**Compact guided air cylinder, 32 mm bore, 25 mm stroke**

**Who needs it and why**
- Builders of assembly and packing machines push, lift, press and stop workpieces with short strokes. They want to bolt tooling straight on, with no separate guide to align.

**Volume and maker**
- 4,000 a year.
- The maker is a mid-sized pneumatics firm with its own machining and assembly, and outside suppliers for castings, forgings, profiles, mouldings, sheet metal, coatings and standard parts.

**Performance**
- Double-acting; filtered air at 0.1 to 1.0 MPa; proof pressure 1.5 MPa.
- 338 N of useful push at 0.6 MPa with the load in line.
- Payload up to 20 kg; 200 N across the stroke at the tool face, at any position.
- Up to 500 mm/s with 1 kg of tooling; heavy tooling may run slower.
- Tool face turns no more than 0.1° either way about the stroke when new.

**Duty and environment**
- 20 double strokes a minute, two shifts a day.
- Indoors, 5 to 60 °C, light dust.
- Seals changed at a bench with hand tools.

**Size and mass**
- Retracted, with everything fitted: at most 130 mm wide, 60 mm high and 115 mm long.
- At most 1.6 kg.

**Must fit**
- Tooling: four M8 threads on 96 x 30 mm, centred on the line of push. Two countersunk M8 tooling screws are supplied in the upper pair.
- Rear mounting: four M8 threads on 80 x 38 mm, centred on the same line. Customers can pierce the base behind.
- Underside mounting: four M8 threads, 38 mm across by 24 mm along the stroke, centred 30 mm from the rear face. The line of push is 26 mm above this face.
- Air: R 1/8 fittings to ISO 7-1, all on the face opposite the underside.
- Customers' magnetic position switches, made for a slot 7.2 mm wide and 5 mm deep with a 5.2 mm mouth.

# The design

## What the loads come to

A 32 mm piston has 804 mm² of area. It pushes 483 N at 0.6 MPa and 804 N at 1.0 MPa. A 16 mm rod takes 201 mm² from the other side, so the pull is 362 N and 603 N.

The 338 N of useful push leaves 145 N for friction. A 20 kg payload weighs 196 N, which matches the 200 N side load. That load is worst at full stroke, where the tool face is furthest from its support.

## Where the guide goes

A plain cylinder behind a separate slide needs about 62 mm for the cylinder, 45 mm for bearings, 8 mm of gap and 8 mm of plate. That is 123 mm against a limit of 115 mm. A guide stacked above the bore fails on height: a 35.7 mm ring groove and a 24 mm bearing seat use 59.7 of the 60 mm before there is any wall.

One guide beside the bore fits. But the tooling is centred on the piston, and a single round guide lets the plate turn about it, so the whole 200 N across would land on the piston rod and its collar.

I put the piston in the middle and a guide rod 40 mm to each side. The two guides share that load, and a centred push racks nothing. They pass between the rear mounting threads, with at least 3 mm of wall to each.

## Plain bushes on 20 mm rods

Ball bushings run more freely, but they want hardened rods, and their point contacts suit the blows of stopping workpieces badly. For 20 mm rods they are also 28 to 32 mm outside. A bronze bush needs only a 24 mm seat and runs on chromed C45 bar.

Each bush is 45 mm long with a grease pocket in the middle, which leaves two bands 27 mm apart between centres. At full stroke each rod carries 100 N at 77.9 mm from the rear band's centre. The front band takes 100 × 77.9 / 27 = 289 N and the rear band 189 N. The front band sees 289 / (20 × 17) = 0.85 MPa on average.

At a friction coefficient of 0.15, both guides together drag 0.15 × 2 × 478 = 143 N. The pull at 0.6 MPa still has 219 N left before seal friction.

Rods to f7 in bores of 20.03 to 20.04 mm have 0.05 to 0.08 mm of play. Over an 80 mm pitch the plate turns 0.08 / 80 rad, or 0.06°, either way. At 60 °C the aluminium body outgrows the steel plate by about 0.04 mm over that pitch, and the play covers it.

Bending at the bush mouth is 100 N × 41.9 mm on a solid 20 mm section, about 5 MPa. Bearing pressure and wear settle the diameter, not strength.

The collar leaves the piston rod about 0.1 mm of play after anodising, more than the guides have, so the guides take the side load.

## Spending 62.5 mm of body

From the rear:

- ring and its edge: 3.5 mm
- head cover: 3.9 mm
- bumper standing proud: 1.5 mm
- magnet holder: 4.6 mm
- piston: 7.5 mm
- travel: 25.4 mm
- front bumper: 1.5 mm
- collar: 14.1 mm
- clearance to the front face: 0.5 mm

The extra 0.4 mm of travel keeps every cylinder at its full 25 mm.

Bolted end plates would stand between the body and the customer's base. Internal retaining rings stay inside the body and come out with pliers. At 1.0 MPa the rear ring holds 908 N on about 90 mm² of groove, or 10 MPa; the 2.5 kN blow at the end of a stroke, worked out below, makes it 28 MPa. The cover seats are 34 mm, wider than the bore, so the piston seal passes the front ring groove without touching it.

## Stopping without cushions

Adjustable air cushions need about 15 mm at each end. The body's section is about 3,500 mm², or 9.5 g per millimetre, so 30 mm more adds 285 g and takes the cylinder past 1.6 kg.

I use urethane bumpers 3 mm thick. With a mean area of 216 mm², their stiffness is about 50 MPa × 216 mm² / 3 mm = 3.6 kN/mm. For lasting duty I limit a stroke's end to 0.3 J, which closes a bumper by about 0.7 of its 1.5 mm at 1.0 MPa and loads it with 3.6 × 0.7 = 2.5 kN. That allows 1.5 kg at 500 mm/s or 20 kg at 160 mm/s, with the slide's own mass counted.

## One profile for the body

4,000 bodies use 250 m of profile a year, enough to justify an extrusion die. Milling from solid would have to cut every slot. A casting risks pores in a honed bore.

The 6063-T6 profile brings the two switch slots, four T-slots for M3 nuts and the reliefs underneath. Sawing, milling, honing and hard anodising finish it. The slot floors lie 4 mm outside the bore, close enough for a magnet ring on the piston.

## Air in from the top

Both ports are parallel Rp 1/8, which accept taper R 1/8 fittings. A 2 mm hole leads from each port into the bore, outside the piston seal's travel. At 500 mm/s air passes it at 804 × 500 / 3.14 mm/s, or 128 m/s. One enters beside the magnet holder's narrow flange, the other beside the collar's thin nose.

The rear gasket lies in the body, so its cord is only 1.2 mm. That still leaves just 0.9 mm between its groove and the port. There is no cable; hoses and flow controls belong to the machine.

## The plate and its bolts

The tool plate is C45, 112 x 48 x 8 mm, milled and nickel plated. If 804 N in the middle is held at the tool holes, the moment is 402 N × 48 mm = 19.3 N m. Counting only full-thickness steel beside the centre recess, that gives 57 MPa. Aluminium would bend three times as far and give weaker tool threads.

Three low-head M8 x 20 bolts sit below the tool face. Each rod is drilled clear for 6 mm before its thread, so 8 mm of bolt can stretch and 12 mm is in the thread. The 8 mm gap behind the plate admits spanners to flats on the rods.

## Turned, moulded and bought pieces

Piston, magnet holder and collar are turned from 6061-T6 bar, the head cover from stainless steel 1.4301. Bumpers are injection moulded. Seals, O-rings, retaining rings, magnet and screws are bought.

## Putting it together and opening it again

1. Press both bushes in from the front, then fine bore them in one setting.
2. Fit the rear gasket, the head cover with its bumper, and the ring.
3. Build the piston, magnet and rod as one unit, grease it and slide it in from the front. Its seal crosses the front feed hole once, so that edge must be free of burrs.
4. Fit the collar with its seals and bumper, then the front ring.
5. Add guide rods and plate. Run the guide bolts in snug, stroke by hand to centre the rods, then tighten to 21.6 N m. The piston rod's bolt comes last.
6. Test for leaks, then fit the tooling screws and label.

For new seals, the plate and front ring come off and the piston draws out forwards. The rear gasket is reached through the rear ring.

## Check against the brief

- **Bore and stroke:** met, 32 mm and 25 mm.
- **338 N useful push:** to be tested; 145 N is available for friction.
- **20 kg and 200 N across:** 200 N at the tool face is met by calculation, worst at full stroke. 20 kg on a level stroke is to be tested, as is bush wear: each 10 mm that the payload's centre stands ahead of the face adds 37 N to each front band.
- **500 mm/s with 1 kg:** bumper energy met; speed through the 2 mm holes to be tested.
- **Heavy loads:** 20 kg must slow to 160 mm/s. At 500 mm/s it brings 2.6 J. Metal meets at about 2.8 J, and already at 2.5 J when the load hangs from a plate that faces down.
- **Turn of the tool face:** met, 0.06° when new.
- **1.0 MPa working and 1.5 MPa proof:** to be tested, with the 0.9 mm wall watched.
- **0.1 MPa:** missed under full side load, where 80 N of push meets 143 N of drag; to be tested without side load. Will the buyer accept a higher least pressure under the full 200 N across? The pull needs 143 N / 603 mm², or 0.24 MPa, before seal friction.
- **Duty and 5 to 60 °C:** to be tested. The head cover's 2.4 mm floor takes the 2.5 kN blows, at an estimated 160 MPa, which is high for aluminium over millions of strokes. A crack there could burst the cover under pressure, so it is turned from stainless steel 1.4301, which endures about 240 MPa and leaves the magnet's field alone, for about 14 g more. Only the press fit holds the bushes toward the plate. I estimate 1 kN of grip at 60 °C against 72 N of drag.
- **Light dust:** to be tested; the guide rods have no wipers, a trade for bearing length.
- **Seal change with hand tools:** met.
- **Size:** met, 114 x 51 x 101 mm with tooling screws.
- **Mass:** met by calculation, about 1.56 kg.
- **Threads, ports and switch slots:** met in size; switching to be tested. A base behind the body needs two clearance holes, because the guide rods stand 18 mm out when retracted.

The supplied tooling screws are 16 mm long, a stock length, and with tooling up to 8 mm thick they still fill the plate's thread. A 20 mm screw would end 0.2 mm from the body and strike it as the bumper gives. The gap behind the plate and the rods' rear ends can pinch, so the machine must guard them.

The model that follows can't be released until the buyer has answered the question about low pressure. If the answer is no, guides must first be worked out that drag less than 60 N under the full 200 N across, seal friction included, because the pull at 0.1 MPa is no more than that. The model doesn't have them.

design.py (build123d, millimetres) builds the pieces and their assembly, and ends with product, the parts list, where each made piece names the folder of its shop programs. Its other words: bodies: what moves as one, the first standing still; joins: how the copies of a body hold; joints: a tree, each at 0 in the pose drawn; flexible: thin and springy; stops: copies that meet at the end of a range; order: each copy with the way it comes from, and how far; show: about six seconds of the product at work; stands: false if it is held, hung or bolted down; mounted: what a wall, door or bench holds; carries: the load of its use; yearly: how many are made in a year; spec: the ratings, loads, sizes and flows of such a product; drives: what moves each axis; tools: tool points with their payload; tolerances: datums, sizes and fits that matter, by piece.

FILE: design.py
"""Compact guided air cylinder, 32 mm bore, 25 mm stroke, plain guide bearings."""
import math

from build123d import *


# Main sizes. The stroke runs along +y from the body's rear face.
BORE = 32
BORE_CUT = BORE + 0.05  # honed; anodising brings it to the middle of H9
STROKE = 25  # +1.5/0
TRAVEL = STROKE + 0.4  # bumper to bumper, so that no cylinder comes out short
BODY_W = 114
BODY_H = 51
BODY_L = 37.5 + STROKE
AXIS_Z = 26  # the three rods above the mounting face
GUIDE_PITCH = 80
GUIDES = (-GUIDE_PITCH / 2, GUIDE_PITCH / 2)
GAP = 8  # body to plate, retracted
LEAD = 0.5  # lead-in chamfers
BREAK = 0.3  # broken edges
BAR_UNDER = 0.03  # the rods are ground, hard chromed and polished bar, sold to f7
RUN_PLAY = 0.06  # guide rods in their bushes, 0.05 to 0.08: the plate turns 0.06 degrees at most
SEAT_PLAY = 0.1  # covers in their seats, before anodising

# Threads
M8, M8_PITCH, M8_CORE, M8_CLEAR = 8, 1.25, 6.8, 9
M6, M6_PITCH, M6_CORE, M6_CLEAR = 6, 1, 5, 6.6
THREAD_MOUTH = 0.2  # chamfer beyond the major diameter
DRILL_PAST = 4  # a tap drill's full diameter beyond the thread
TAP_LEAD, BOTTOMING_LEAD = 2.5, 1.5  # pitches of unfinished thread at a tap's tip
DRILL_ANGLE = 118

# Body section, about the bore's axis
TOP = BODY_H - AXIS_Z
BOTTOM = -AXIS_Z
CORNER = 1.5
DIE_R = 0.4  # every corner of the extrusion
TEE_X = 49.25  # T-slots for M3 nuts
TEE_MOUTH, TEE_LIP, TEE_W, TEE_H = 3.5, 2.5, 6, 3
RIB_X = 36.5  # inner edge of the ribs over the guide rods
FLAT_X = -24.5  # left edge of the port flat
CHANNEL_DEPTH = 5  # channel between the left rib and the port flat
CHANNEL_FLOOR = (-33.5, -26.2)
SHELF_Z, SHELF_X = 14, 28  # floor of the recess beside the switch grooves
KNEE = (31.8, 16.5)  # crease in the right rib's flank
SWITCH_ANGLE = 40  # the sloping face with the two switch grooves
SWITCH_FACE = 25  # from the bore's axis
SWITCH_PITCH, SWITCH_DEPTH, SWITCH_W, SWITCH_MOUTH, SWITCH_LIP = 9.6, 5, 7.2, 5.2, 1.5
RELIEF_X, RELIEF_DEPTH, RELIEF_MOUTH, RELIEF_FLOOR = 30, 11, 9, 5  # channels in the underside
BELLY_W, BELLY_DEPTH = 24, 5  # relief under the bore
RAW_BORE = 30  # as extruded
GUIDE_HOLE = 22  # as extruded

# Cover seats; ring and groove are the same at both ends
SEAT_D = 34  # for internal retaining rings JIS B 2804 size 34
RING_EDGE, RING_GROOVE_D, RING_GROOVE_W, RING_T = 2, 35.7, 1.65, 1.5
RING_LUG, RING_BACK, RING_HOLE, RING_GAP = 5.2, 3.5, 2.5, 7
END_PLAY = 0.2  # a cover between its ring and its step
COVER_T = 3.9  # head cover
FLANGE_T = 3  # the collar's flange
COVER_Y = RING_EDGE + RING_T
REAR_SEAT_L = COVER_Y + COVER_T + END_PLAY
FRONT_SEAT_L = COVER_Y + FLANGE_T + END_PLAY
SEAL_LEAD_ANGLE = 30  # wherever a seal is pushed over an edge
SEAL_LEAD_L = LEAD / math.tan(math.radians(SEAL_LEAD_ANGLE))

# Gaskets: O-rings, squeezed by 17 to 21 per cent
CORD, GLAND_DEPTH, GLAND_W = 1.5, 1.2, 2
REAR_CORD, REAR_GLAND_DEPTH, REAR_GLAND_W = 1.2, 0.9, 1.6  # thinner, to leave a wall toward the rear port
REAR_GLAND_Y = 4.6
REAR_GASKET_ID, FRONT_GASKET_ID = 34, 29.5

PORT_X = -15
PORT_Y = (9, BODY_L - 12)
PORT_D, PORT_PITCH, PORT_CORE, PORT_MOUTH = 9.728, 0.907, 8.6, 10.8
PORT_FULL_L = 7.4  # full thread for the longest fitting: 4.9 by hand and 2.5 by spanner
PORT_THREAD_L = PORT_FULL_L + BOTTOMING_LEAD * PORT_PITCH
PORT_DEPTH = 10.2
FEED_D, FEED_X = 2, -12
FEED_DEPTH = 17.5  # through to the bore
MARK_DEPTH = 0.3  # centre mark in the port's floor

# Mounting threads, M8; their lengths are of full thread
REAR_HOLES, REAR_THREAD_L = (GUIDE_PITCH, 38), 20
FOOT_HOLES, FOOT_Y, FOOT_THREAD_L = (38, 24), 30, 12
MOUNT_TAP_PAST = BOTTOMING_LEAD * M8_PITCH  # the bottoming tap's tip beyond the full thread

# Guide bushes
BUSH_OD, BUSH_L, BUSH_SUNK = 24, 45, 0.5
BUSH_PRESS = 0.045  # on the diameter
BUSH_S7 = (0.035, 0.056)  # the outside's limits over its H7 seat, ISO 286 s7: only this fit holds a bush toward the plate
BUSH_SEAT_L = BUSH_L + BUSH_SUNK
POCKET_L, POCKET_DEPTH = 10, 0.5  # grease pocket

# Tool plate
PLATE_W, PLATE_H, PLATE_T = 112, 48, 8
PLATE_Y = BODY_L + GAP
TOOL_HOLES = (96, 30)  # M8 for the user's tooling
CBORE_D, CBORE_DEPTH = 14, 5.2
PILOT_DEPTH, PILOT_LEAD = 0.8, 0.2  # recesses that seat the rods
ROD_END_Y = PLATE_Y + PILOT_DEPTH

# Plate ends of the three rods
ROD_RELIEF_L = 6  # clear bore before the thread: it takes the bolt's run-out and lets the bolt stretch
ROD_THREAD_L = 23  # from the end face

# Guide rods
GUIDE_D = 20
GUIDE_BAR = GUIDE_D - BAR_UNDER
GUIDE_PILOT_D = GUIDE_D + 0.1  # lets the rods take the pitch of their own bushes
GUIDE_F7 = (-0.041, -0.02)  # the bar's limits, ISO 286 f7
BUSH_BORE = GUIDE_BAR + RUN_PLAY  # fine bored after pressing, both in one setting
BUSH_BORE_OVER = 0.01  # its upper limit
GUIDE_FLATS_AF, GUIDE_FLATS_L = 17, 9  # for the spanner that holds a rod while its bolt is tightened
GUIDE_OUT = 18  # behind the body, retracted
GUIDE_L = GUIDE_OUT + ROD_END_Y
GUIDE_TAIL, GUIDE_TAIL_L = 1, 1.7  # chamfer at the free end

# Bumpers, urethane of 95 Shore A
BUMPER_ID, BUMPER_OD, BUMPER_T, BUMPER_SUNK = 18.5, 25, 3, 1.5
BARB, BARB_T = 0.4, 0.7  # rim that snaps into the cover
UNDERCUT_D, UNDERCUT_W = 26, 0.8
NOTCHES, NOTCH_W, NOTCH_DEPTH = 3, 2, 0.6  # let the air past
BUMPER_DRAFT = 2
BUMPER_PROUD = BUMPER_T - BUMPER_SUNK

# Magnet and its holder
MAGNET_OD, MAGNET_ID, MAGNET_T = 31, 24, 3
HOLDER_D, HOLDER_T, HOLDER_FLANGE_T = 28, 4.6, 1.4
HOLDER_HUB_D = MAGNET_ID - 0.2  # backs the bumper, so that no blow passes through the magnet
HOLDER_Y = COVER_Y + COVER_T + BUMPER_PROUD
PISTON_BOLT_L, PISTON_BOLT_HEAD, PISTON_BOLT_SUNK, PISTON_BOLT_KEY = 16, 13.44, 0.2, 4  # ISO 10642 M6
HOLDER_CSK = PISTON_BOLT_HEAD + 2 * PISTON_BOLT_SUNK

# Piston
PISTON_D, PISTON_T = BORE - 0.2, 7.5
PISTON_Y = HOLDER_Y + HOLDER_T
PISTON_SEAL_ID, PISTON_SEAL_T, PISTON_GROOVE_W = 24, 3, 3.3
PISTON_SEAL_SQUEEZE, PISTON_SEAL_WAIST = 0.3, 1.8  # squeezed at the bore and at the groove's floor

# Piston rod
ROD_D = 16
ROD_BAR = ROD_D - BAR_UNDER
SPIGOT_D, SPIGOT_PLAY, SPIGOT_L, SPIGOT_THREAD_L = 10, 0.03, 7.2, 15
SPIGOT_RELIEF_L = 3  # clear bore for the piston bolt's run-out
SHOULDER_Y = PISTON_Y + PISTON_T
ROD_L = ROD_END_Y - SHOULDER_Y
ROD_PILOT_D = ROD_D + 0.2  # a seat only: collar and piston give the rod its line
PILOTS = ((GUIDES[0], GUIDE_PILOT_D), (0, ROD_PILOT_D), (GUIDES[1], GUIDE_PILOT_D))  # in the plate: place, diameter
FLATS_AF, FLATS_L = 14, 8  # a standard spanner fits behind the plate

# Collar, from its inner face
COLLAR_Y = SHOULDER_Y + TRAVEL + BUMPER_PROUD
COLLAR_BORE = ROD_D + 0.1  # 0.1 of play after anodising, so that the guides take the side load
NOSE_D, NOSE_L = 29, 3.9  # leaves a way for the air
COLLAR_GLAND_Z = 4.9
FLANGE_Z = BODY_L - COVER_Y - FLANGE_T - COLLAR_Y
BOSS_D, BOSS_L = 22, 3
COLLAR_L = FLANGE_Z + FLANGE_T + BOSS_L
ROD_SEAL_OD, ROD_SEAL_T, ROD_SEAL_LIP = 22, 3, 0.3
ROD_GROOVE_Z, ROD_GROOVE_W = 5.9, 3.5

# Screws
BOLT_L, BOLT_HEAD_D, BOLT_HEAD_H, BOLT_KEY = 20, 13, 5, 5  # DIN 7984 M8
BOLT_Y = PLATE_Y + PLATE_T - CBORE_DEPTH
SCREW_HEAD_D, SCREW_HEAD_H, SCREW_KEY = 16, 4.4, 5  # a user's tooling screws, DIN 7991 M8
SCREW_L = 16  # a stock length; 20 would strike the body
SCREW_Y = PLATE_Y + PLATE_T + SCREW_HEAD_H - THREAD_MOUTH  # its cone seats in the thread's mouth

# Label, blank
LABEL_W, LABEL_H, LABEL_T, LABEL_R = 26, 16, 0.1, 0.6
LABEL_AT = (-7.3, 33.2)

ON_BASE = (Align.CENTER, Align.CENTER, Align.MIN)
UNDER_TOP = (Align.CENTER, Align.CENTER, Align.MAX)


def point_length(d):
    """Length of a twist drill's point."""
    return d / 2 / math.tan(math.radians(DRILL_ANGLE / 2))


def tapped_hole(d, core, thread_l, depth=None, mouth=None):
    """What a spot, a tap drill and a tap take away, down from z = 0."""
    depth = depth or thread_l + DRILL_PAST
    mouth = mouth or d + 2 * THREAD_MOUTH
    with BuildPart(mode=Mode.PRIVATE) as hole:
        with BuildSketch(Plane.XZ):
            Polygon((0, 0), (0, -depth - point_length(core)), (core / 2, -depth), (core / 2, -thread_l), (d / 2, -thread_l),
                    (d / 2, (d - mouth) / 2), (mouth / 2, 0), align=None)
        revolve(axis=Axis.Z)
    return hole.part


def relieved_hole(d, core, thread_l, clear, relief_l):
    """A tapped hole whose mouth is drilled clear of the bolt, down from z = 0."""
    threaded = tapped_hole(d, core, thread_l)
    with BuildPart(mode=Mode.PRIVATE) as hole:
        with BuildSketch(Plane.XZ):
            Polygon((0, 0), (0, -relief_l - point_length(clear)), (clear / 2, -relief_l), (clear / 2, -THREAD_MOUTH),
                    (clear / 2 + THREAD_MOUTH, 0), align=None)
        revolve(axis=Axis.Z)
        add(threaded)
    return hole.part


def mark_depth():
    """From the port face to the rim at the foot of a port's centre mark."""
    return PORT_DEPTH + point_length(PORT_CORE - FEED_D) + MARK_DEPTH


def rims(part, d, z):
    """The circular edges of diameter d about the z axis, at height z."""
    return [e for e in part.edges().filter_by(GeomType.CIRCLE)
            if abs(2 * e.radius - d) < 1e-4 and (e.arc_center - Vector(0, 0, z)).length < 1e-4]


def switch_face_x(z):
    """Where the sloping face with the switch grooves passes height z."""
    slope = math.radians(SWITCH_ANGLE)
    return (SWITCH_FACE - z * math.cos(slope)) / math.sin(slope)


def body_section():
    """The extrusion, seen from the rear, about the bore's axis."""
    hanging, standing = (Align.CENTER, Align.MAX), (Align.CENTER, Align.MIN)
    with BuildSketch(mode=Mode.PRIVATE) as section:
        with Locations((0, BOTTOM)):
            Rectangle(BODY_W, BODY_H, align=standing)
        chamfer(section.vertices(), CORNER)
        # T-slots along the four corners
        with Locations(*[Location((side * TEE_X, z), turn) for side in (-1, 1) for z, turn in ((TOP, 0), (BOTTOM, 180))]):
            Rectangle(TEE_MOUTH, TEE_LIP, align=hanging, mode=Mode.SUBTRACT)
            with Locations((0, -TEE_LIP)):
                Rectangle(TEE_W, TEE_H, align=hanging, mode=Mode.SUBTRACT)
        # channel left of the port flat, and the wide recess right of it
        Polygon((-RIB_X, TOP), *[(x, TOP - CHANNEL_DEPTH) for x in CHANNEL_FLOOR], (FLAT_X, TOP), align=None, mode=Mode.SUBTRACT)
        Polygon((switch_face_x(TOP), TOP), (switch_face_x(SHELF_Z), SHELF_Z), (SHELF_X, SHELF_Z), KNEE, (RIB_X, TOP),
                align=None, mode=Mode.SUBTRACT)
        # switch grooves
        with Locations(Location((0, 0), -SWITCH_ANGLE)):
            with Locations(*[(side * SWITCH_PITCH / 2, SWITCH_FACE - SWITCH_DEPTH) for side in (-1, 1)]):
                Rectangle(SWITCH_W, SWITCH_DEPTH - SWITCH_LIP, align=standing, mode=Mode.SUBTRACT)
                Rectangle(SWITCH_MOUTH, SWITCH_DEPTH + SWITCH_LIP, align=standing, mode=Mode.SUBTRACT)
        # reliefs that leave two mounting pads and two ribs underneath
        with Locations((-RELIEF_X, BOTTOM), (RELIEF_X, BOTTOM)):
            flank = math.degrees(math.atan2(RELIEF_DEPTH, (RELIEF_MOUTH - RELIEF_FLOOR) / 2))
            Trapezoid(RELIEF_MOUTH, RELIEF_DEPTH, flank, align=standing, mode=Mode.SUBTRACT)
        with Locations((0, BOTTOM)):
            Trapezoid(BELLY_W, BELLY_DEPTH, 60, align=standing, mode=Mode.SUBTRACT)
        fillet(section.vertices(), DIE_R)
        Circle(RAW_BORE / 2, mode=Mode.SUBTRACT)
        with GridLocations(GUIDE_PITCH, 0, 2, 1):
            Circle(GUIDE_HOLE / 2, mode=Mode.SUBTRACT)
    return section.sketch


def make_body():
    """Origin on the bore's axis in the rear face."""
    rear = Plane.XZ
    front = Plane(origin=(0, BODY_L, 0), x_dir=(1, 0, 0), z_dir=(0, 1, 0))
    under = Plane(origin=(0, FOOT_Y, BOTTOM), x_dir=(1, 0, 0), z_dir=(0, 0, -1))
    section = body_section()
    rear_thread = tapped_hole(M8, M8_CORE, REAR_THREAD_L + MOUNT_TAP_PAST, REAR_THREAD_L + DRILL_PAST)
    foot_thread = tapped_hole(M8, M8_CORE, FOOT_THREAD_L + MOUNT_TAP_PAST, FOOT_THREAD_L + DRILL_PAST)
    port = tapped_hole(PORT_D, PORT_CORE, PORT_THREAD_L, PORT_DEPTH, PORT_MOUTH)
    with BuildPart() as body:
        with BuildSketch(rear):
            add(section)
        extrude(amount=-BODY_L)
        # bore, with a cover seat and a ring groove at each end
        with Locations(rear):
            Cylinder(BORE_CUT / 2, BODY_L, align=UNDER_TOP, mode=Mode.SUBTRACT)
        for face, seat_l in ((rear, REAR_SEAT_L), (front, FRONT_SEAT_L)):
            with Locations(face):
                Cylinder(SEAT_D / 2, seat_l, align=UNDER_TOP, mode=Mode.SUBTRACT)
                Cone(SEAT_D / 2, SEAT_D / 2 + LEAD, LEAD, align=UNDER_TOP, mode=Mode.SUBTRACT)
            with Locations(face.offset(-RING_EDGE)):
                Cylinder(RING_GROOVE_D / 2, RING_GROOVE_W, align=UNDER_TOP, mode=Mode.SUBTRACT)
        with Locations(rear.offset(-REAR_GLAND_Y)):
            Cylinder(SEAT_D / 2 + REAR_GLAND_DEPTH, REAR_GLAND_W, align=UNDER_TOP, mode=Mode.SUBTRACT)
        with Locations(front.offset(-FRONT_SEAT_L)):
            Cone(BORE_CUT / 2, BORE_CUT / 2 + LEAD, SEAL_LEAD_L, align=UNDER_TOP, mode=Mode.SUBTRACT)
        # bush seats
        with Locations(front):
            with GridLocations(GUIDE_PITCH, 0, 2, 1):
                Cylinder(BUSH_OD / 2, BUSH_SEAT_L, align=UNDER_TOP, mode=Mode.SUBTRACT)
                Cone(BUSH_OD / 2, BUSH_OD / 2 + LEAD, LEAD, align=UNDER_TOP, mode=Mode.SUBTRACT)
        # mounting threads
        with Locations(rear):
            with GridLocations(GUIDE_PITCH, 0, 2, 1):
                Cone(GUIDE_HOLE / 2, GUIDE_HOLE / 2 + LEAD, LEAD, align=UNDER_TOP, mode=Mode.SUBTRACT)
            with GridLocations(*REAR_HOLES, 2, 2):
                add(rear_thread, mode=Mode.SUBTRACT)
        with Locations(under):
            with GridLocations(*FOOT_HOLES, 2, 2):
                add(foot_thread, mode=Mode.SUBTRACT)
        # ports, each with a centre mark and a feed hole down to the bore
        mark = mark_depth()
        for y in PORT_Y:
            with Locations((PORT_X, y, TOP)):
                add(port, mode=Mode.SUBTRACT)
                Cylinder(FEED_D / 2, mark, align=UNDER_TOP, mode=Mode.SUBTRACT)
            with Locations((PORT_X, y, TOP - mark)):
                Cone(0, FEED_D / 2, point_length(FEED_D), align=UNDER_TOP, mode=Mode.SUBTRACT)
            with Locations((FEED_X, y, TOP)):
                Cylinder(FEED_D / 2, FEED_DEPTH, align=UNDER_TOP, mode=Mode.SUBTRACT)
    return body.part


def make_tool_plate():
    """z = 0 is the face toward the body."""
    with BuildPart() as plate:
        Box(PLATE_W, PLATE_H, PLATE_T, align=ON_BASE)
        chamfer(plate.edges().filter_by(Axis.Z, reverse=True), BREAK)
        with Locations((0, 0, PLATE_T)):
            with GridLocations(GUIDE_PITCH / 2, 0, 3, 1):
                CounterBoreHole(M8_CLEAR / 2, CBORE_D / 2, CBORE_DEPTH)
                Cone(CBORE_D / 2, CBORE_D / 2 + BREAK, BREAK, align=UNDER_TOP, mode=Mode.SUBTRACT)
            with GridLocations(*TOOL_HOLES, 2, 2):
                CounterSinkHole(M8 / 2, M8 / 2 + THREAD_MOUTH, counter_sink_angle=90)
        with GridLocations(*TOOL_HOLES, 2, 2):
            Cone(M8 / 2 + THREAD_MOUTH, M8 / 2, THREAD_MOUTH, align=ON_BASE, mode=Mode.SUBTRACT)
        for x, d in PILOTS:
            with Locations((x, 0)):
                Cylinder(d / 2, PILOT_DEPTH, align=ON_BASE, mode=Mode.SUBTRACT)
                Cone(d / 2 + PILOT_LEAD, d / 2, PILOT_LEAD, align=ON_BASE, mode=Mode.SUBTRACT)
    return plate.part


def make_guide_rod():
    """z = 0 is the free end."""
    r = GUIDE_BAR / 2
    thread = relieved_hole(M8, M8_CORE, ROD_THREAD_L, M8_CLEAR, ROD_RELIEF_L)
    with BuildPart() as rod:
        with BuildSketch(Plane.XZ):
            Polygon((0, 0), (r - GUIDE_TAIL, 0), (r, GUIDE_TAIL_L), (r, GUIDE_L), (0, GUIDE_L), align=None)
        revolve(axis=Axis.Z)
        chamfer(rims(rod, GUIDE_BAR, GUIDE_L), BREAK)
        with Locations((0, 0, GUIDE_L)):
            add(thread, mode=Mode.SUBTRACT)
            # spanner flats
            with PolarLocations(GUIDE_FLATS_AF / 2, 2):
                Box(r, GUIDE_D, GUIDE_FLATS_L, align=(Align.MIN, Align.CENTER, Align.MAX), mode=Mode.SUBTRACT)
    return rod.part


def make_piston_rod():
    """z = 0 is the shoulder for the piston."""
    r, spigot = ROD_BAR / 2, (SPIGOT_D - SPIGOT_PLAY) / 2
    front_thread = relieved_hole(M8, M8_CORE, ROD_THREAD_L, M8_CLEAR, ROD_RELIEF_L)
    rear_thread = relieved_hole(M6, M6_CORE, SPIGOT_THREAD_L, M6_CLEAR, SPIGOT_RELIEF_L)
    ramp = (ROD_D - FLATS_AF) / 2 / math.tan(math.radians(SEAL_LEAD_ANGLE))
    with BuildPart() as rod:
        with BuildSketch(Plane.XZ):
            Polygon((0, -SPIGOT_L), (spigot - LEAD, -SPIGOT_L), (spigot, SEAL_LEAD_L - SPIGOT_L), (spigot, 0), (r, 0),
                    (r, ROD_L - SEAL_LEAD_L), (r - LEAD, ROD_L), (0, ROD_L), align=None)
        revolve(axis=Axis.Z)
        chamfer(rims(rod, ROD_BAR, 0), BREAK)
        # spanner flats, ramped so that the rod seal passes unhurt
        with BuildSketch(Plane.XZ):
            Polygon((FLATS_AF / 2, ROD_L), (FLATS_AF / 2, ROD_L - FLATS_L), (ROD_D / 2, ROD_L - FLATS_L - ramp), (ROD_D / 2, ROD_L), align=None)
            mirror(about=Plane.YZ)
        extrude(amount=ROD_D / 2, both=True, mode=Mode.SUBTRACT)
        with Locations((0, 0, ROD_L)):
            add(front_thread, mode=Mode.SUBTRACT)
        with Locations(Location((0, 0, -SPIGOT_L), (180, 0, 0))):
            add(rear_thread, mode=Mode.SUBTRACT)
    return rod.part


def make_piston():
    """The same either way round."""
    with BuildPart() as piston:
        Cylinder(PISTON_D / 2, PISTON_T, align=ON_BASE)
        Hole(SPIGOT_D / 2)
        chamfer([e for z in (0, PISTON_T) for e in rims(piston, PISTON_D, z) + rims(piston, SPIGOT_D, z)], LEAD)
        with BuildSketch(Plane.XZ):
            with Locations((PISTON_SEAL_ID / 2, PISTON_T / 2)):
                Rectangle(BORE / 2, PISTON_GROOVE_W, align=(Align.MIN, Align.CENTER))
            with Locations((0, PISTON_T / 2)):
                Rectangle(SPIGOT_D / 2 + GLAND_DEPTH, GLAND_W, align=(Align.MIN, Align.CENTER))
        revolve(axis=Axis.Z, mode=Mode.SUBTRACT)
    return piston.part


def make_magnet_holder():
    """z = 0 is the face that meets the rear bumper."""
    with BuildPart() as holder:
        Cylinder(HOLDER_D / 2, HOLDER_FLANGE_T, align=ON_BASE)
        Cylinder(HOLDER_HUB_D / 2, HOLDER_T, align=ON_BASE)
        chamfer(rims(holder, HOLDER_D, 0) + rims(holder, HOLDER_HUB_D, HOLDER_T), BREAK)
        with Locations(Rotation(180, 0, 0)):
            CounterSinkHole(M6_CLEAR / 2, HOLDER_CSK / 2, counter_sink_angle=90)
    return holder.part


def bumper_seat():
    """The undercut recess that holds a bumper, down from z = 0."""
    with BuildPart(mode=Mode.PRIVATE) as seat:
        Cylinder(BUMPER_OD / 2, BUMPER_SUNK, align=UNDER_TOP)
        Cone(BUMPER_OD / 2, BUMPER_OD / 2 + BREAK, BREAK, align=UNDER_TOP)
        with Locations((0, 0, -BUMPER_SUNK)):
            Cylinder(UNDERCUT_D / 2, UNDERCUT_W, align=ON_BASE)
    return seat.part


def make_head_cover():
    """z = 0 is the outer face, which bears on the ring."""
    r = (SEAT_D - SEAT_PLAY) / 2
    seat = bumper_seat()
    with BuildPart() as cover:
        with BuildSketch(Plane.XZ):
            Polygon((0, 0), (r, 0), (r, COVER_T - SEAL_LEAD_L), (r - LEAD, COVER_T), (0, COVER_T), align=None)
        revolve(axis=Axis.Z)
        chamfer(rims(cover, 2 * r, 0), BREAK)
        with Locations((0, 0, COVER_T)):
            add(seat, mode=Mode.SUBTRACT)
    return cover.part


def make_collar():
    """z = 0 is the inner face."""
    land, flange = BORE - SEAT_PLAY, SEAT_D - SEAT_PLAY
    seat = bumper_seat()
    with BuildPart() as collar:
        for d, start, end in ((NOSE_D, 0, NOSE_L), (land, NOSE_L, FLANGE_Z), (flange, FLANGE_Z, FLANGE_Z + FLANGE_T), (BOSS_D, FLANGE_Z + FLANGE_T, COLLAR_L)):
            with Locations((0, 0, start)):
                Cylinder(d / 2, end - start, align=ON_BASE)
        Hole(COLLAR_BORE / 2)
        with Locations(Rotation(180, 0, 0)):
            add(seat, mode=Mode.SUBTRACT)
        chamfer(rims(collar, NOSE_D, 0) + rims(collar, land, NOSE_L) + rims(collar, flange, FLANGE_Z) + rims(collar, flange, FLANGE_Z + FLANGE_T), BREAK)
        chamfer(rims(collar, BOSS_D, COLLAR_L) + rims(collar, COLLAR_BORE, COLLAR_L) + rims(collar, COLLAR_BORE, BUMPER_SUNK), LEAD)
        # grooves for the front gasket and the rod seal
        with BuildSketch(Plane.XZ):
            with Locations((BORE / 2 - GLAND_DEPTH, COLLAR_GLAND_Z)):
                Rectangle(GLAND_DEPTH, GLAND_W, align=Align.MIN)
            with Locations((0, ROD_GROOVE_Z)):
                Rectangle(ROD_SEAL_OD / 2, ROD_GROOVE_W, align=Align.MIN)
        revolve(axis=Axis.Z, mode=Mode.SUBTRACT)
    return collar.part


def make_guide_bush():
    """The same either way round."""
    outside = BUSH_OD + BUSH_PRESS
    with BuildPart() as bush:
        Cylinder(outside / 2, BUSH_L, align=ON_BASE)
        Hole(BUSH_BORE / 2)
        chamfer([e for z in (0, BUSH_L) for e in rims(bush, outside, z) + rims(bush, BUSH_BORE, z)], LEAD)
        with Locations((0, 0, BUSH_L / 2)):
            Cylinder(GUIDE_D / 2 + POCKET_DEPTH, POCKET_L, mode=Mode.SUBTRACT)
    return bush.part


def make_bumper():
    """z = 0 lies on the floor of its seat."""
    lean = math.tan(math.radians(BUMPER_DRAFT))
    inner, outer = BUMPER_ID / 2, BUMPER_OD / 2
    with BuildPart() as bumper:
        with BuildSketch(Plane.XZ):
            Polygon((inner, 0), (outer + BARB / 2, 0), (outer + BARB, BARB_T), (outer, BARB_T),
                    (outer - lean * (BUMPER_T - BARB_T), BUMPER_T), (inner + lean * BUMPER_T, BUMPER_T), align=None)
        revolve(axis=Axis.Z)
        with BuildSketch(Plane.XY.offset(BUMPER_T)):
            with PolarLocations((inner + outer) / 2, NOTCHES):
                Rectangle(2 * (outer - inner), NOTCH_W)
        extrude(amount=-NOTCH_DEPTH, taper=BUMPER_DRAFT, mode=Mode.SUBTRACT)
    return bumper.part


def make_label():
    with BuildPart() as label:
        with BuildSketch():
            RectangleRounded(LABEL_W, LABEL_H, LABEL_R)
        extrude(amount=LABEL_T)
    return label.part


# Bought parts

def make_retaining_ring():
    """As it sits in its groove, from z = 0 up."""
    outer = RING_GROOVE_D / 2
    reach, across = outer - RING_LUG + RING_HOLE, RING_GAP / 2 + RING_HOLE
    turn = math.asin(across / reach)
    with BuildPart() as ring:
        with BuildSketch() as flat:
            Circle(outer + RING_BACK)
            with Locations((0, -0.2 * RING_BACK)):
                Circle(outer - 0.8 * RING_BACK, mode=Mode.SUBTRACT)  # it thins toward its lugs
            with Locations(Location((0, 0), math.degrees(turn))):
                with Locations((-RING_GAP / 4, -outer)):
                    Rectangle(2 * RING_HOLE + RING_GAP / 2, 2 * RING_LUG)
            mirror(about=Plane.YZ)
            Circle(outer, mode=Mode.INTERSECT)
            Rectangle(RING_GAP, 2 * outer, align=(Align.CENTER, Align.MAX), mode=Mode.SUBTRACT)
            fillet(flat.vertices(), 0.2 * RING_BACK)
            with Locations(*[(side * across, -reach * math.cos(turn)) for side in (-1, 1)]):
                Circle(RING_HOLE / 2, mode=Mode.SUBTRACT)  # for the pliers
        extrude(amount=RING_T)
    return ring.part


def o_ring(bore, cord=CORD):
    with BuildPart() as ring:
        Torus((bore + cord) / 2, cord / 2)
    return ring.part


def make_rear_gasket():
    return o_ring(REAR_GASKET_ID, REAR_CORD)


def make_front_gasket():
    return o_ring(FRONT_GASKET_ID)


def make_piston_gasket():
    return o_ring(SPIGOT_D)


def make_rod_seal():
    """U-cup with its heel on z = 0; the lips open toward -z and are drawn into what they press."""
    inner, outer, h = ROD_D / 2, ROD_SEAL_OD / 2, ROD_SEAL_T
    middle, lip = (inner + outer) / 2, (outer - inner) / 3
    with BuildPart() as seal:
        with BuildSketch(Plane.XZ):
            Polygon((inner, 0), (inner, -h / 2), (inner - ROD_SEAL_LIP, ROD_SEAL_LIP - h), (inner, -h), (middle - lip / 2, -h), (middle, -h / 2),
                    (middle + lip / 2, -h), (outer, -h), (outer + ROD_SEAL_LIP, ROD_SEAL_LIP - h), (outer, -h / 2), (outer, 0), align=None)
        revolve(axis=Axis.Z)
    return seal.part


def make_piston_seal():
    """Double-acting ring with a round bead on each side of its waist, drawn free, about z = 0."""
    inner, outer = PISTON_SEAL_ID / 2 - PISTON_SEAL_SQUEEZE, BORE / 2 + PISTON_SEAL_SQUEEZE
    with BuildPart() as seal:
        with BuildSketch(Plane.XZ):
            with Locations(((inner + outer) / 2, 0)):
                SlotOverall(outer - inner, PISTON_SEAL_WAIST)
                SlotOverall(PISTON_SEAL_T, PISTON_SEAL_WAIST, rotation=90)
        revolve(axis=Axis.Z)
    return seal.part


def make_magnet():
    with BuildPart() as magnet:
        Cylinder(MAGNET_OD / 2, MAGNET_T, align=ON_BASE)
        Hole(MAGNET_ID / 2)
        chamfer(magnet.edges().filter_by(GeomType.CIRCLE), BREAK)
    return magnet.part


def socket_screw(outline, key, top):
    """A screw turned from its half outline, with a hexagon socket in its top face."""
    with BuildPart() as screw:
        with BuildSketch(Plane.XZ):
            Polygon(*outline, align=None)
        revolve(axis=Axis.Z)
        with BuildSketch(Plane.XY.offset(top)):
            RegularPolygon(key / 2, 6, major_radius=False)
        extrude(amount=-0.6 * key, mode=Mode.SUBTRACT)
    return screw.part


def shank(d, length):
    return [(0, -length), (d / 2 - LEAD, -length), (d / 2, LEAD - length)]


def make_rod_bolt():
    r = BOLT_HEAD_D / 2
    head = [(M8 / 2, 0), (r, 0), (r, BOLT_HEAD_H - LEAD), (r - LEAD, BOLT_HEAD_H), (0, BOLT_HEAD_H)]
    return socket_screw(shank(M8, BOLT_L) + head, BOLT_KEY, BOLT_HEAD_H)


def make_piston_bolt():
    head = [(M6 / 2, (M6 - PISTON_BOLT_HEAD) / 2), (PISTON_BOLT_HEAD / 2, 0), (0, 0)]
    return socket_screw(shank(M6, PISTON_BOLT_L) + head, PISTON_BOLT_KEY, 0)


def make_tooling_screw():
    r = SCREW_HEAD_D / 2
    head = [(M8 / 2, -SCREW_HEAD_H), (r, r - M8 / 2 - SCREW_HEAD_H), (r, 0), (0, 0)]
    return socket_screw(shank(M8, SCREW_L) + head, SCREW_KEY, 0)


def forward(y, x=0, z=0):
    """A piece's z axis along the stroke."""
    return Location((x, y, AXIS_Z + z), (-90, 0, 0))


def backward(y):
    """A piece's z axis against the stroke."""
    return Location((0, y, AXIS_Z), (90, 0, 0))


if __name__ == "__main__":
    bush, bumper, ring = make_guide_bush(), make_bumper(), make_retaining_ring()
    guide_rod, rod_bolt, tooling_screw = make_guide_rod(), make_rod_bolt(), make_tooling_screw()
    assembly = Compound(children=[
        Location((0, 0, AXIS_Z)) * make_body(),  # Body-1
        Location((*LABEL_AT, BODY_H)) * make_label(),  # Label-1
        *[forward(BODY_L - BUSH_SEAT_L, x) * bush for x in GUIDES],  # Guide bush
        forward(REAR_GLAND_Y + REAR_GLAND_W / 2) * make_rear_gasket(),  # Rear gasket-1
        forward(COVER_Y) * make_head_cover(),  # Head cover-1
        forward(COVER_Y + COVER_T - BUMPER_SUNK) * bumper,  # Bumper-1
        forward(RING_EDGE) * ring,  # Retaining ring-1
        forward(COLLAR_Y) * make_collar(),  # Collar-1
        backward(COLLAR_Y + BUMPER_SUNK) * bumper,  # Bumper-2
        forward(COLLAR_Y + COLLAR_GLAND_Z + GLAND_W / 2) * make_front_gasket(),  # Front gasket-1
        forward(COLLAR_Y + ROD_GROOVE_Z + ROD_GROOVE_W) * make_rod_seal(),  # Rod seal-1
        backward(BODY_L - RING_EDGE) * ring,  # Retaining ring-2
        forward(SHOULDER_Y) * make_piston_rod(),  # Piston rod-1
        forward(PISTON_Y) * make_piston(),  # Piston-1
        forward(PISTON_Y + PISTON_T / 2) * make_piston_seal(),  # Piston seal-1
        forward(PISTON_Y + PISTON_T / 2) * make_piston_gasket(),  # Piston gasket-1
        forward(HOLDER_Y) * make_magnet_holder(),  # Magnet holder-1
        forward(HOLDER_Y + HOLDER_FLANGE_T) * make_magnet(),  # Magnet-1
        backward(HOLDER_Y + PISTON_BOLT_SUNK) * make_piston_bolt(),  # Piston bolt-1
        forward(PLATE_Y) * make_tool_plate(),  # Tool plate-1
        *[forward(-GUIDE_OUT, x) * guide_rod for x in GUIDES],  # Guide rod
        *[forward(BOLT_Y, x) * rod_bolt for x in (*GUIDES, 0)],  # Rod bolt
        *[forward(SCREW_Y, side * TOOL_HOLES[0] / 2, TOOL_HOLES[1] / 2) * tooling_screw for side in (-1, 1)],  # Tooling screw
    ])


def thread(d, pitch, start, end, male=False):
    return {"male": male, "d": d, "pitch": pitch, "from": [0, 0, start], "to": [0, 0, end]}


def put(*copies, way, travel):
    return {"put": list(copies), "from": [0, way, 0], "travel": travel}


WORKING_MPA, HIGHEST_MPA = 0.6, 1.0
PISTON_AREA = math.pi * BORE ** 2 / 4
SIDE_LOAD = 200  # N at the plate
TOOL_POINT = [0, PLATE_Y + PLATE_T, AXIS_Z]

product = {
    "name": "Compact guided pneumatic cylinder, 32 mm bore, 25 mm stroke",
    "yearly": 4000,
    "pieces": {
        "Body": {"folder": "body", "material": "aluminium 6063-T6", "finish": "matt anodised aluminium"},
        "Tool plate": {"folder": "tool_plate", "material": "steel C45", "finish": "#9a9184 nickel"},
        # Both kinds of rod are cut from piston-rod bar f7, sold with 20 microns of hard chrome and polished to Ra 0.2.
        "Guide rod": {"folder": "guide_rod", "material": "steel C45", "finish": "chrome"},
        "Piston rod": {"folder": "piston_rod", "material": "steel C45", "finish": "chrome"},
        "Piston": {"folder": "piston", "material": "aluminium 6061-T6", "finish": "aluminium"},
        "Magnet holder": {"folder": "magnet_holder", "material": "aluminium 6061-T6", "finish": "aluminium"},
        "Collar": {"folder": "collar", "material": "aluminium 6061-T6", "finish": "anodised aluminium"},
        "Head cover": {"folder": "head_cover", "material": "stainless steel 1.4301", "finish": "stainless steel"},  # aluminium would tire under the blows
        "Guide bush": {"folder": "guide_bush", "material": "phosphor bronze", "finish": "bronze"},
        "Bumper": {"folder": "bumper", "material": "TPU", "finish": "#d8b45a plastic"},
        "Label": {"folder": "label", "material": "PET", "finish": "#c4c4c0 plastic"},
        "Retaining ring": {"bought": "bore circlip JIS B 2804 34 x 1.5, groove 35.7 x 1.65", "material": "spring steel", "finish": "blackened spring steel", "grams": 3.2,
                           "flexible": True},
        "Rear gasket": {"bought": f"ORING {REAR_GASKET_ID}x{REAR_CORD}", "material": "rubber NBR", "finish": "black rubber"},
        "Front gasket": {"bought": f"ORING {FRONT_GASKET_ID}x{CORD}", "material": "rubber NBR", "finish": "black rubber"},
        "Piston gasket": {"bought": f"ORING {SPIGOT_D}x{CORD}", "material": "rubber NBR", "finish": "black rubber"},
        "Rod seal": {"bought": "pneumatic rod seal 16 x 22 x 3, NBR u-cup, 16 bar", "material": "rubber NBR", "finish": "black rubber", "grams": 0.6},
        "Piston seal": {"bought": "pneumatic piston seal 32 x 24 x 3, NBR, double-acting, 16 bar", "material": "rubber NBR", "finish": "black rubber", "grams": 1},
        "Magnet": {"bought": f"ring magnet {MAGNET_OD} x {MAGNET_ID} x {MAGNET_T}, bonded ferrite, magnetised along", "material": "bonded ferrite",
                   "finish": "dark grey plastic", "grams": 3.3},
        "Piston bolt": {"bought": f"ISO10642 M{M6}x{PISTON_BOLT_L}", "material": "alloy steel", "finish": "blackened steel"},
        "Rod bolt": {"bought": f"low-head socket screw DIN 7984 M{M8}x{BOLT_L}, 10.9", "material": "alloy steel", "finish": "nickel", "grams": 11.3,
                     "threads": [thread(M8, M8_PITCH, 0, -BOLT_L, male=True)]},
        "Tooling screw": {"bought": f"countersunk socket screw DIN 7991 M{M8}x{SCREW_L}, 10.9", "material": "alloy steel", "finish": "blackened steel", "grams": 8,
                          "threads": [thread(M8, M8_PITCH, -SCREW_HEAD_H, -SCREW_L, male=True)]},
    },
    "bodies": {
        "frame": ["Body-1", "Label-1", "Guide bush-1", "Guide bush-2", "Rear gasket-1", "Head cover-1", "Bumper-1", "Retaining ring-1",
                  "Collar-1", "Bumper-2", "Front gasket-1", "Rod seal-1", "Retaining ring-2"],
        "slide": ["Tool plate-1", "Guide rod-1", "Guide rod-2", "Piston rod-1", "Piston-1", "Piston seal-1", "Piston gasket-1", "Magnet holder-1",
                  "Magnet-1", "Piston bolt-1", "Rod bolt-1", "Rod bolt-2", "Rod bolt-3", "Tooling screw-1", "Tooling screw-2"],
    },
    "joins": [
        ["Guide bush-1", "Body-1", "press"], ["Guide bush-2", "Body-1", "press"],
        ["Bumper-1", "Head cover-1", "snap"], ["Bumper-2", "Collar-1", "snap"],
        ["Label-1", "Body-1", "glue"],
    ],
    "tolerances": {
        "Guide bush": {"datums": [[(BUSH_OD + BUSH_PRESS) / 2, 0, BUSH_L / 2]], "features": [
            {"at": [(BUSH_OD + BUSH_PRESS) / 2, 0, BUSH_L / 2], "size": [round(limit - BUSH_PRESS, 3) for limit in BUSH_S7]},
            *[{"at": [BUSH_BORE / 2, 0, z], "size": [0, BUSH_BORE_OVER]} for z in (BUSH_L / 4, 3 * BUSH_L / 4)]]},
        "Guide rod": {"datums": [[0, (M8_CLEAR + GUIDE_BAR) / 4, GUIDE_L], [GUIDE_BAR / 2, 0, GUIDE_L / 2]], "features": [
            {"at": [GUIDE_BAR / 2, 0, GUIDE_L / 2], "size": [round(limit + BAR_UNDER, 3) for limit in GUIDE_F7]}]},
    },
    "joints": [{"name": "stroke", "type": "slide", "on": "frame", "moves": "slide", "at": [0, BODY_L, AXIS_Z], "axis": [0, 1, 0], "range": [0, TRAVEL]}],
    "stops": [
        {"joint": "stroke", "at": 0, "between": ["Magnet holder-1", "Bumper-1"]},
        {"joint": "stroke", "at": TRAVEL, "between": ["Piston-1", "Bumper-2"]},
    ],
    # Supply: filtered air, 0.1 to 1.0 MPa, from the machine's 5/2 valve; its dump valve is the stop circuit.
    # The rear port pushes the plate out and the front port pulls it back. There is no electric part and no cable.
    # The gap behind the plate and the guide rods' ends can pinch: the machine guards them.
    # The rating is the push; the pull, less the rod's area, is 362 N and at most 603 N
    "drives": [{"joint": "stroke", "by": ["Body-1", "Piston-1"], "rated": round(WORKING_MPA * PISTON_AREA), "peak": round(HIGHEST_MPA * PISTON_AREA),
                "speed": 500, "brake": False}],
    # Load and speed are separate limits. For lasting duty a stroke ends with 0.3 J at most: 1.5 kg at 500 mm/s, 20 kg at 160 mm/s.
    "tools": [{"on": "Tool plate-1", "at": TOOL_POINT, "payload_kg": 20}],
    # Seals and rods go in greased; all six screws take threadlocker.
    "order": [
        {"put": ["Body-1"]},
        put("Guide bush-1", "Guide bush-2", way=1, travel=50),  # then fine bored in the body, gauged and washed
        put("Rear gasket-1", way=-1, travel=12),
        {"group": "head", "steps": [{"put": ["Head cover-1"]}, put("Bumper-1", way=1, travel=6)]},
        put("@head", way=-1, travel=14),
        put("Retaining ring-1", way=-1, travel=8),
        {"group": "magnet", "steps": [{"put": ["Magnet holder-1"]}, put("Magnet-1", way=1, travel=8)]},
        {"group": "piston", "steps": [
            {"put": ["Piston-1"]},
            put("Piston gasket-1", way=1, travel=10),
            put("Piston seal-1", way=1, travel=10),
            put("Piston rod-1", way=1, travel=12),
            put("@magnet", way=-1, travel=8),
            put("Piston bolt-1", way=-1, travel=20)]},
        put("@piston", way=1, travel=60),
        {"group": "collar", "steps": [
            {"put": ["Collar-1"]},
            put("Rod seal-1", way=1, travel=12),
            put("Front gasket-1", way=-1, travel=12),
            put("Bumper-2", way=-1, travel=6)]},
        put("@collar", way=1, travel=30),
        put("Retaining ring-2", way=1, travel=16),
        put("Guide rod-1", "Guide rod-2", way=1, travel=85),
        put("Tool plate-1", way=1, travel=10),
        # The guide rods take their pitch from their own bushes: the bolts are run in snug, the rods are stroked by hand
        # to centre them, and the bolts are tightened to 21.6 N m, retracted, with each rod held by its flats.
        put("Rod bolt-1", "Rod bolt-2", way=1, travel=25),
        put("Rod bolt-3", way=1, travel=25),  # last, so that it pulls no guide aside: 21.6 N m, with the piston rod held by its flats
        put("Tooling screw-1", "Tooling screw-2", way=1, travel=22),
        {"put": ["Label-1"], "from": [0, 0, 1], "travel": 10},
    ],
    "show": [
        {"move": {"stroke": TRAVEL}, "seconds": 1.5}, {"move": {"stroke": TRAVEL}, "seconds": 0.5},
        {"move": {"stroke": 0}, "seconds": 1.5}, {"move": {"stroke": 0}, "seconds": 0.5},
        {"move": {"stroke": TRAVEL}, "seconds": 1}, {"move": {"stroke": 0}, "seconds": 1},
    ],
    "stands": False, "mounted": ["Body-1"],  # bolted to the machine by its M8 threads
    "carries": [{"on": ["Tool plate-1"], "newtons": SIDE_LOAD}],
    "spec": {
        "size": [BODY_W, GUIDE_OUT + SCREW_Y, BODY_H],
        "grams": 1560,
        "mates": [["Body-1", "Rp1/8"], ["Body-1", "M8"], ["Tool plate-1", "M8"]],
        "work": [{"drive": "stroke", "by": "fluid", "out": "stroke", "travel": TRAVEL, "newtons": round(0.7 * WORKING_MPA * PISTON_AREA), "rated": round(WORKING_MPA * PISTON_AREA)}],
        "loads": [{"in": "Body-1", "bar": 10 * HIGHEST_MPA}, {"on": "Tool plate-1", "newtons": SIDE_LOAD, "way": [0, 0, -1], "at": TOOL_POINT}],
        # Each passage ends in its chamber and exhausts through its own port; "out" is a point in that chamber
        "flows": [
            {"of": "air", "bar": 10 * HIGHEST_MPA, "in": [PORT_X, PORT_Y[0], BODY_H - 2], "out": [0, HOLDER_Y - 1, AXIS_Z], "bore": FEED_D},
            {"of": "air", "bar": 10 * HIGHEST_MPA, "in": [PORT_X, PORT_Y[1], BODY_H - 2], "out": [0, COLLAR_Y - 5, AXIS_Z + 12], "bore": FEED_D},
        ],
    },
}
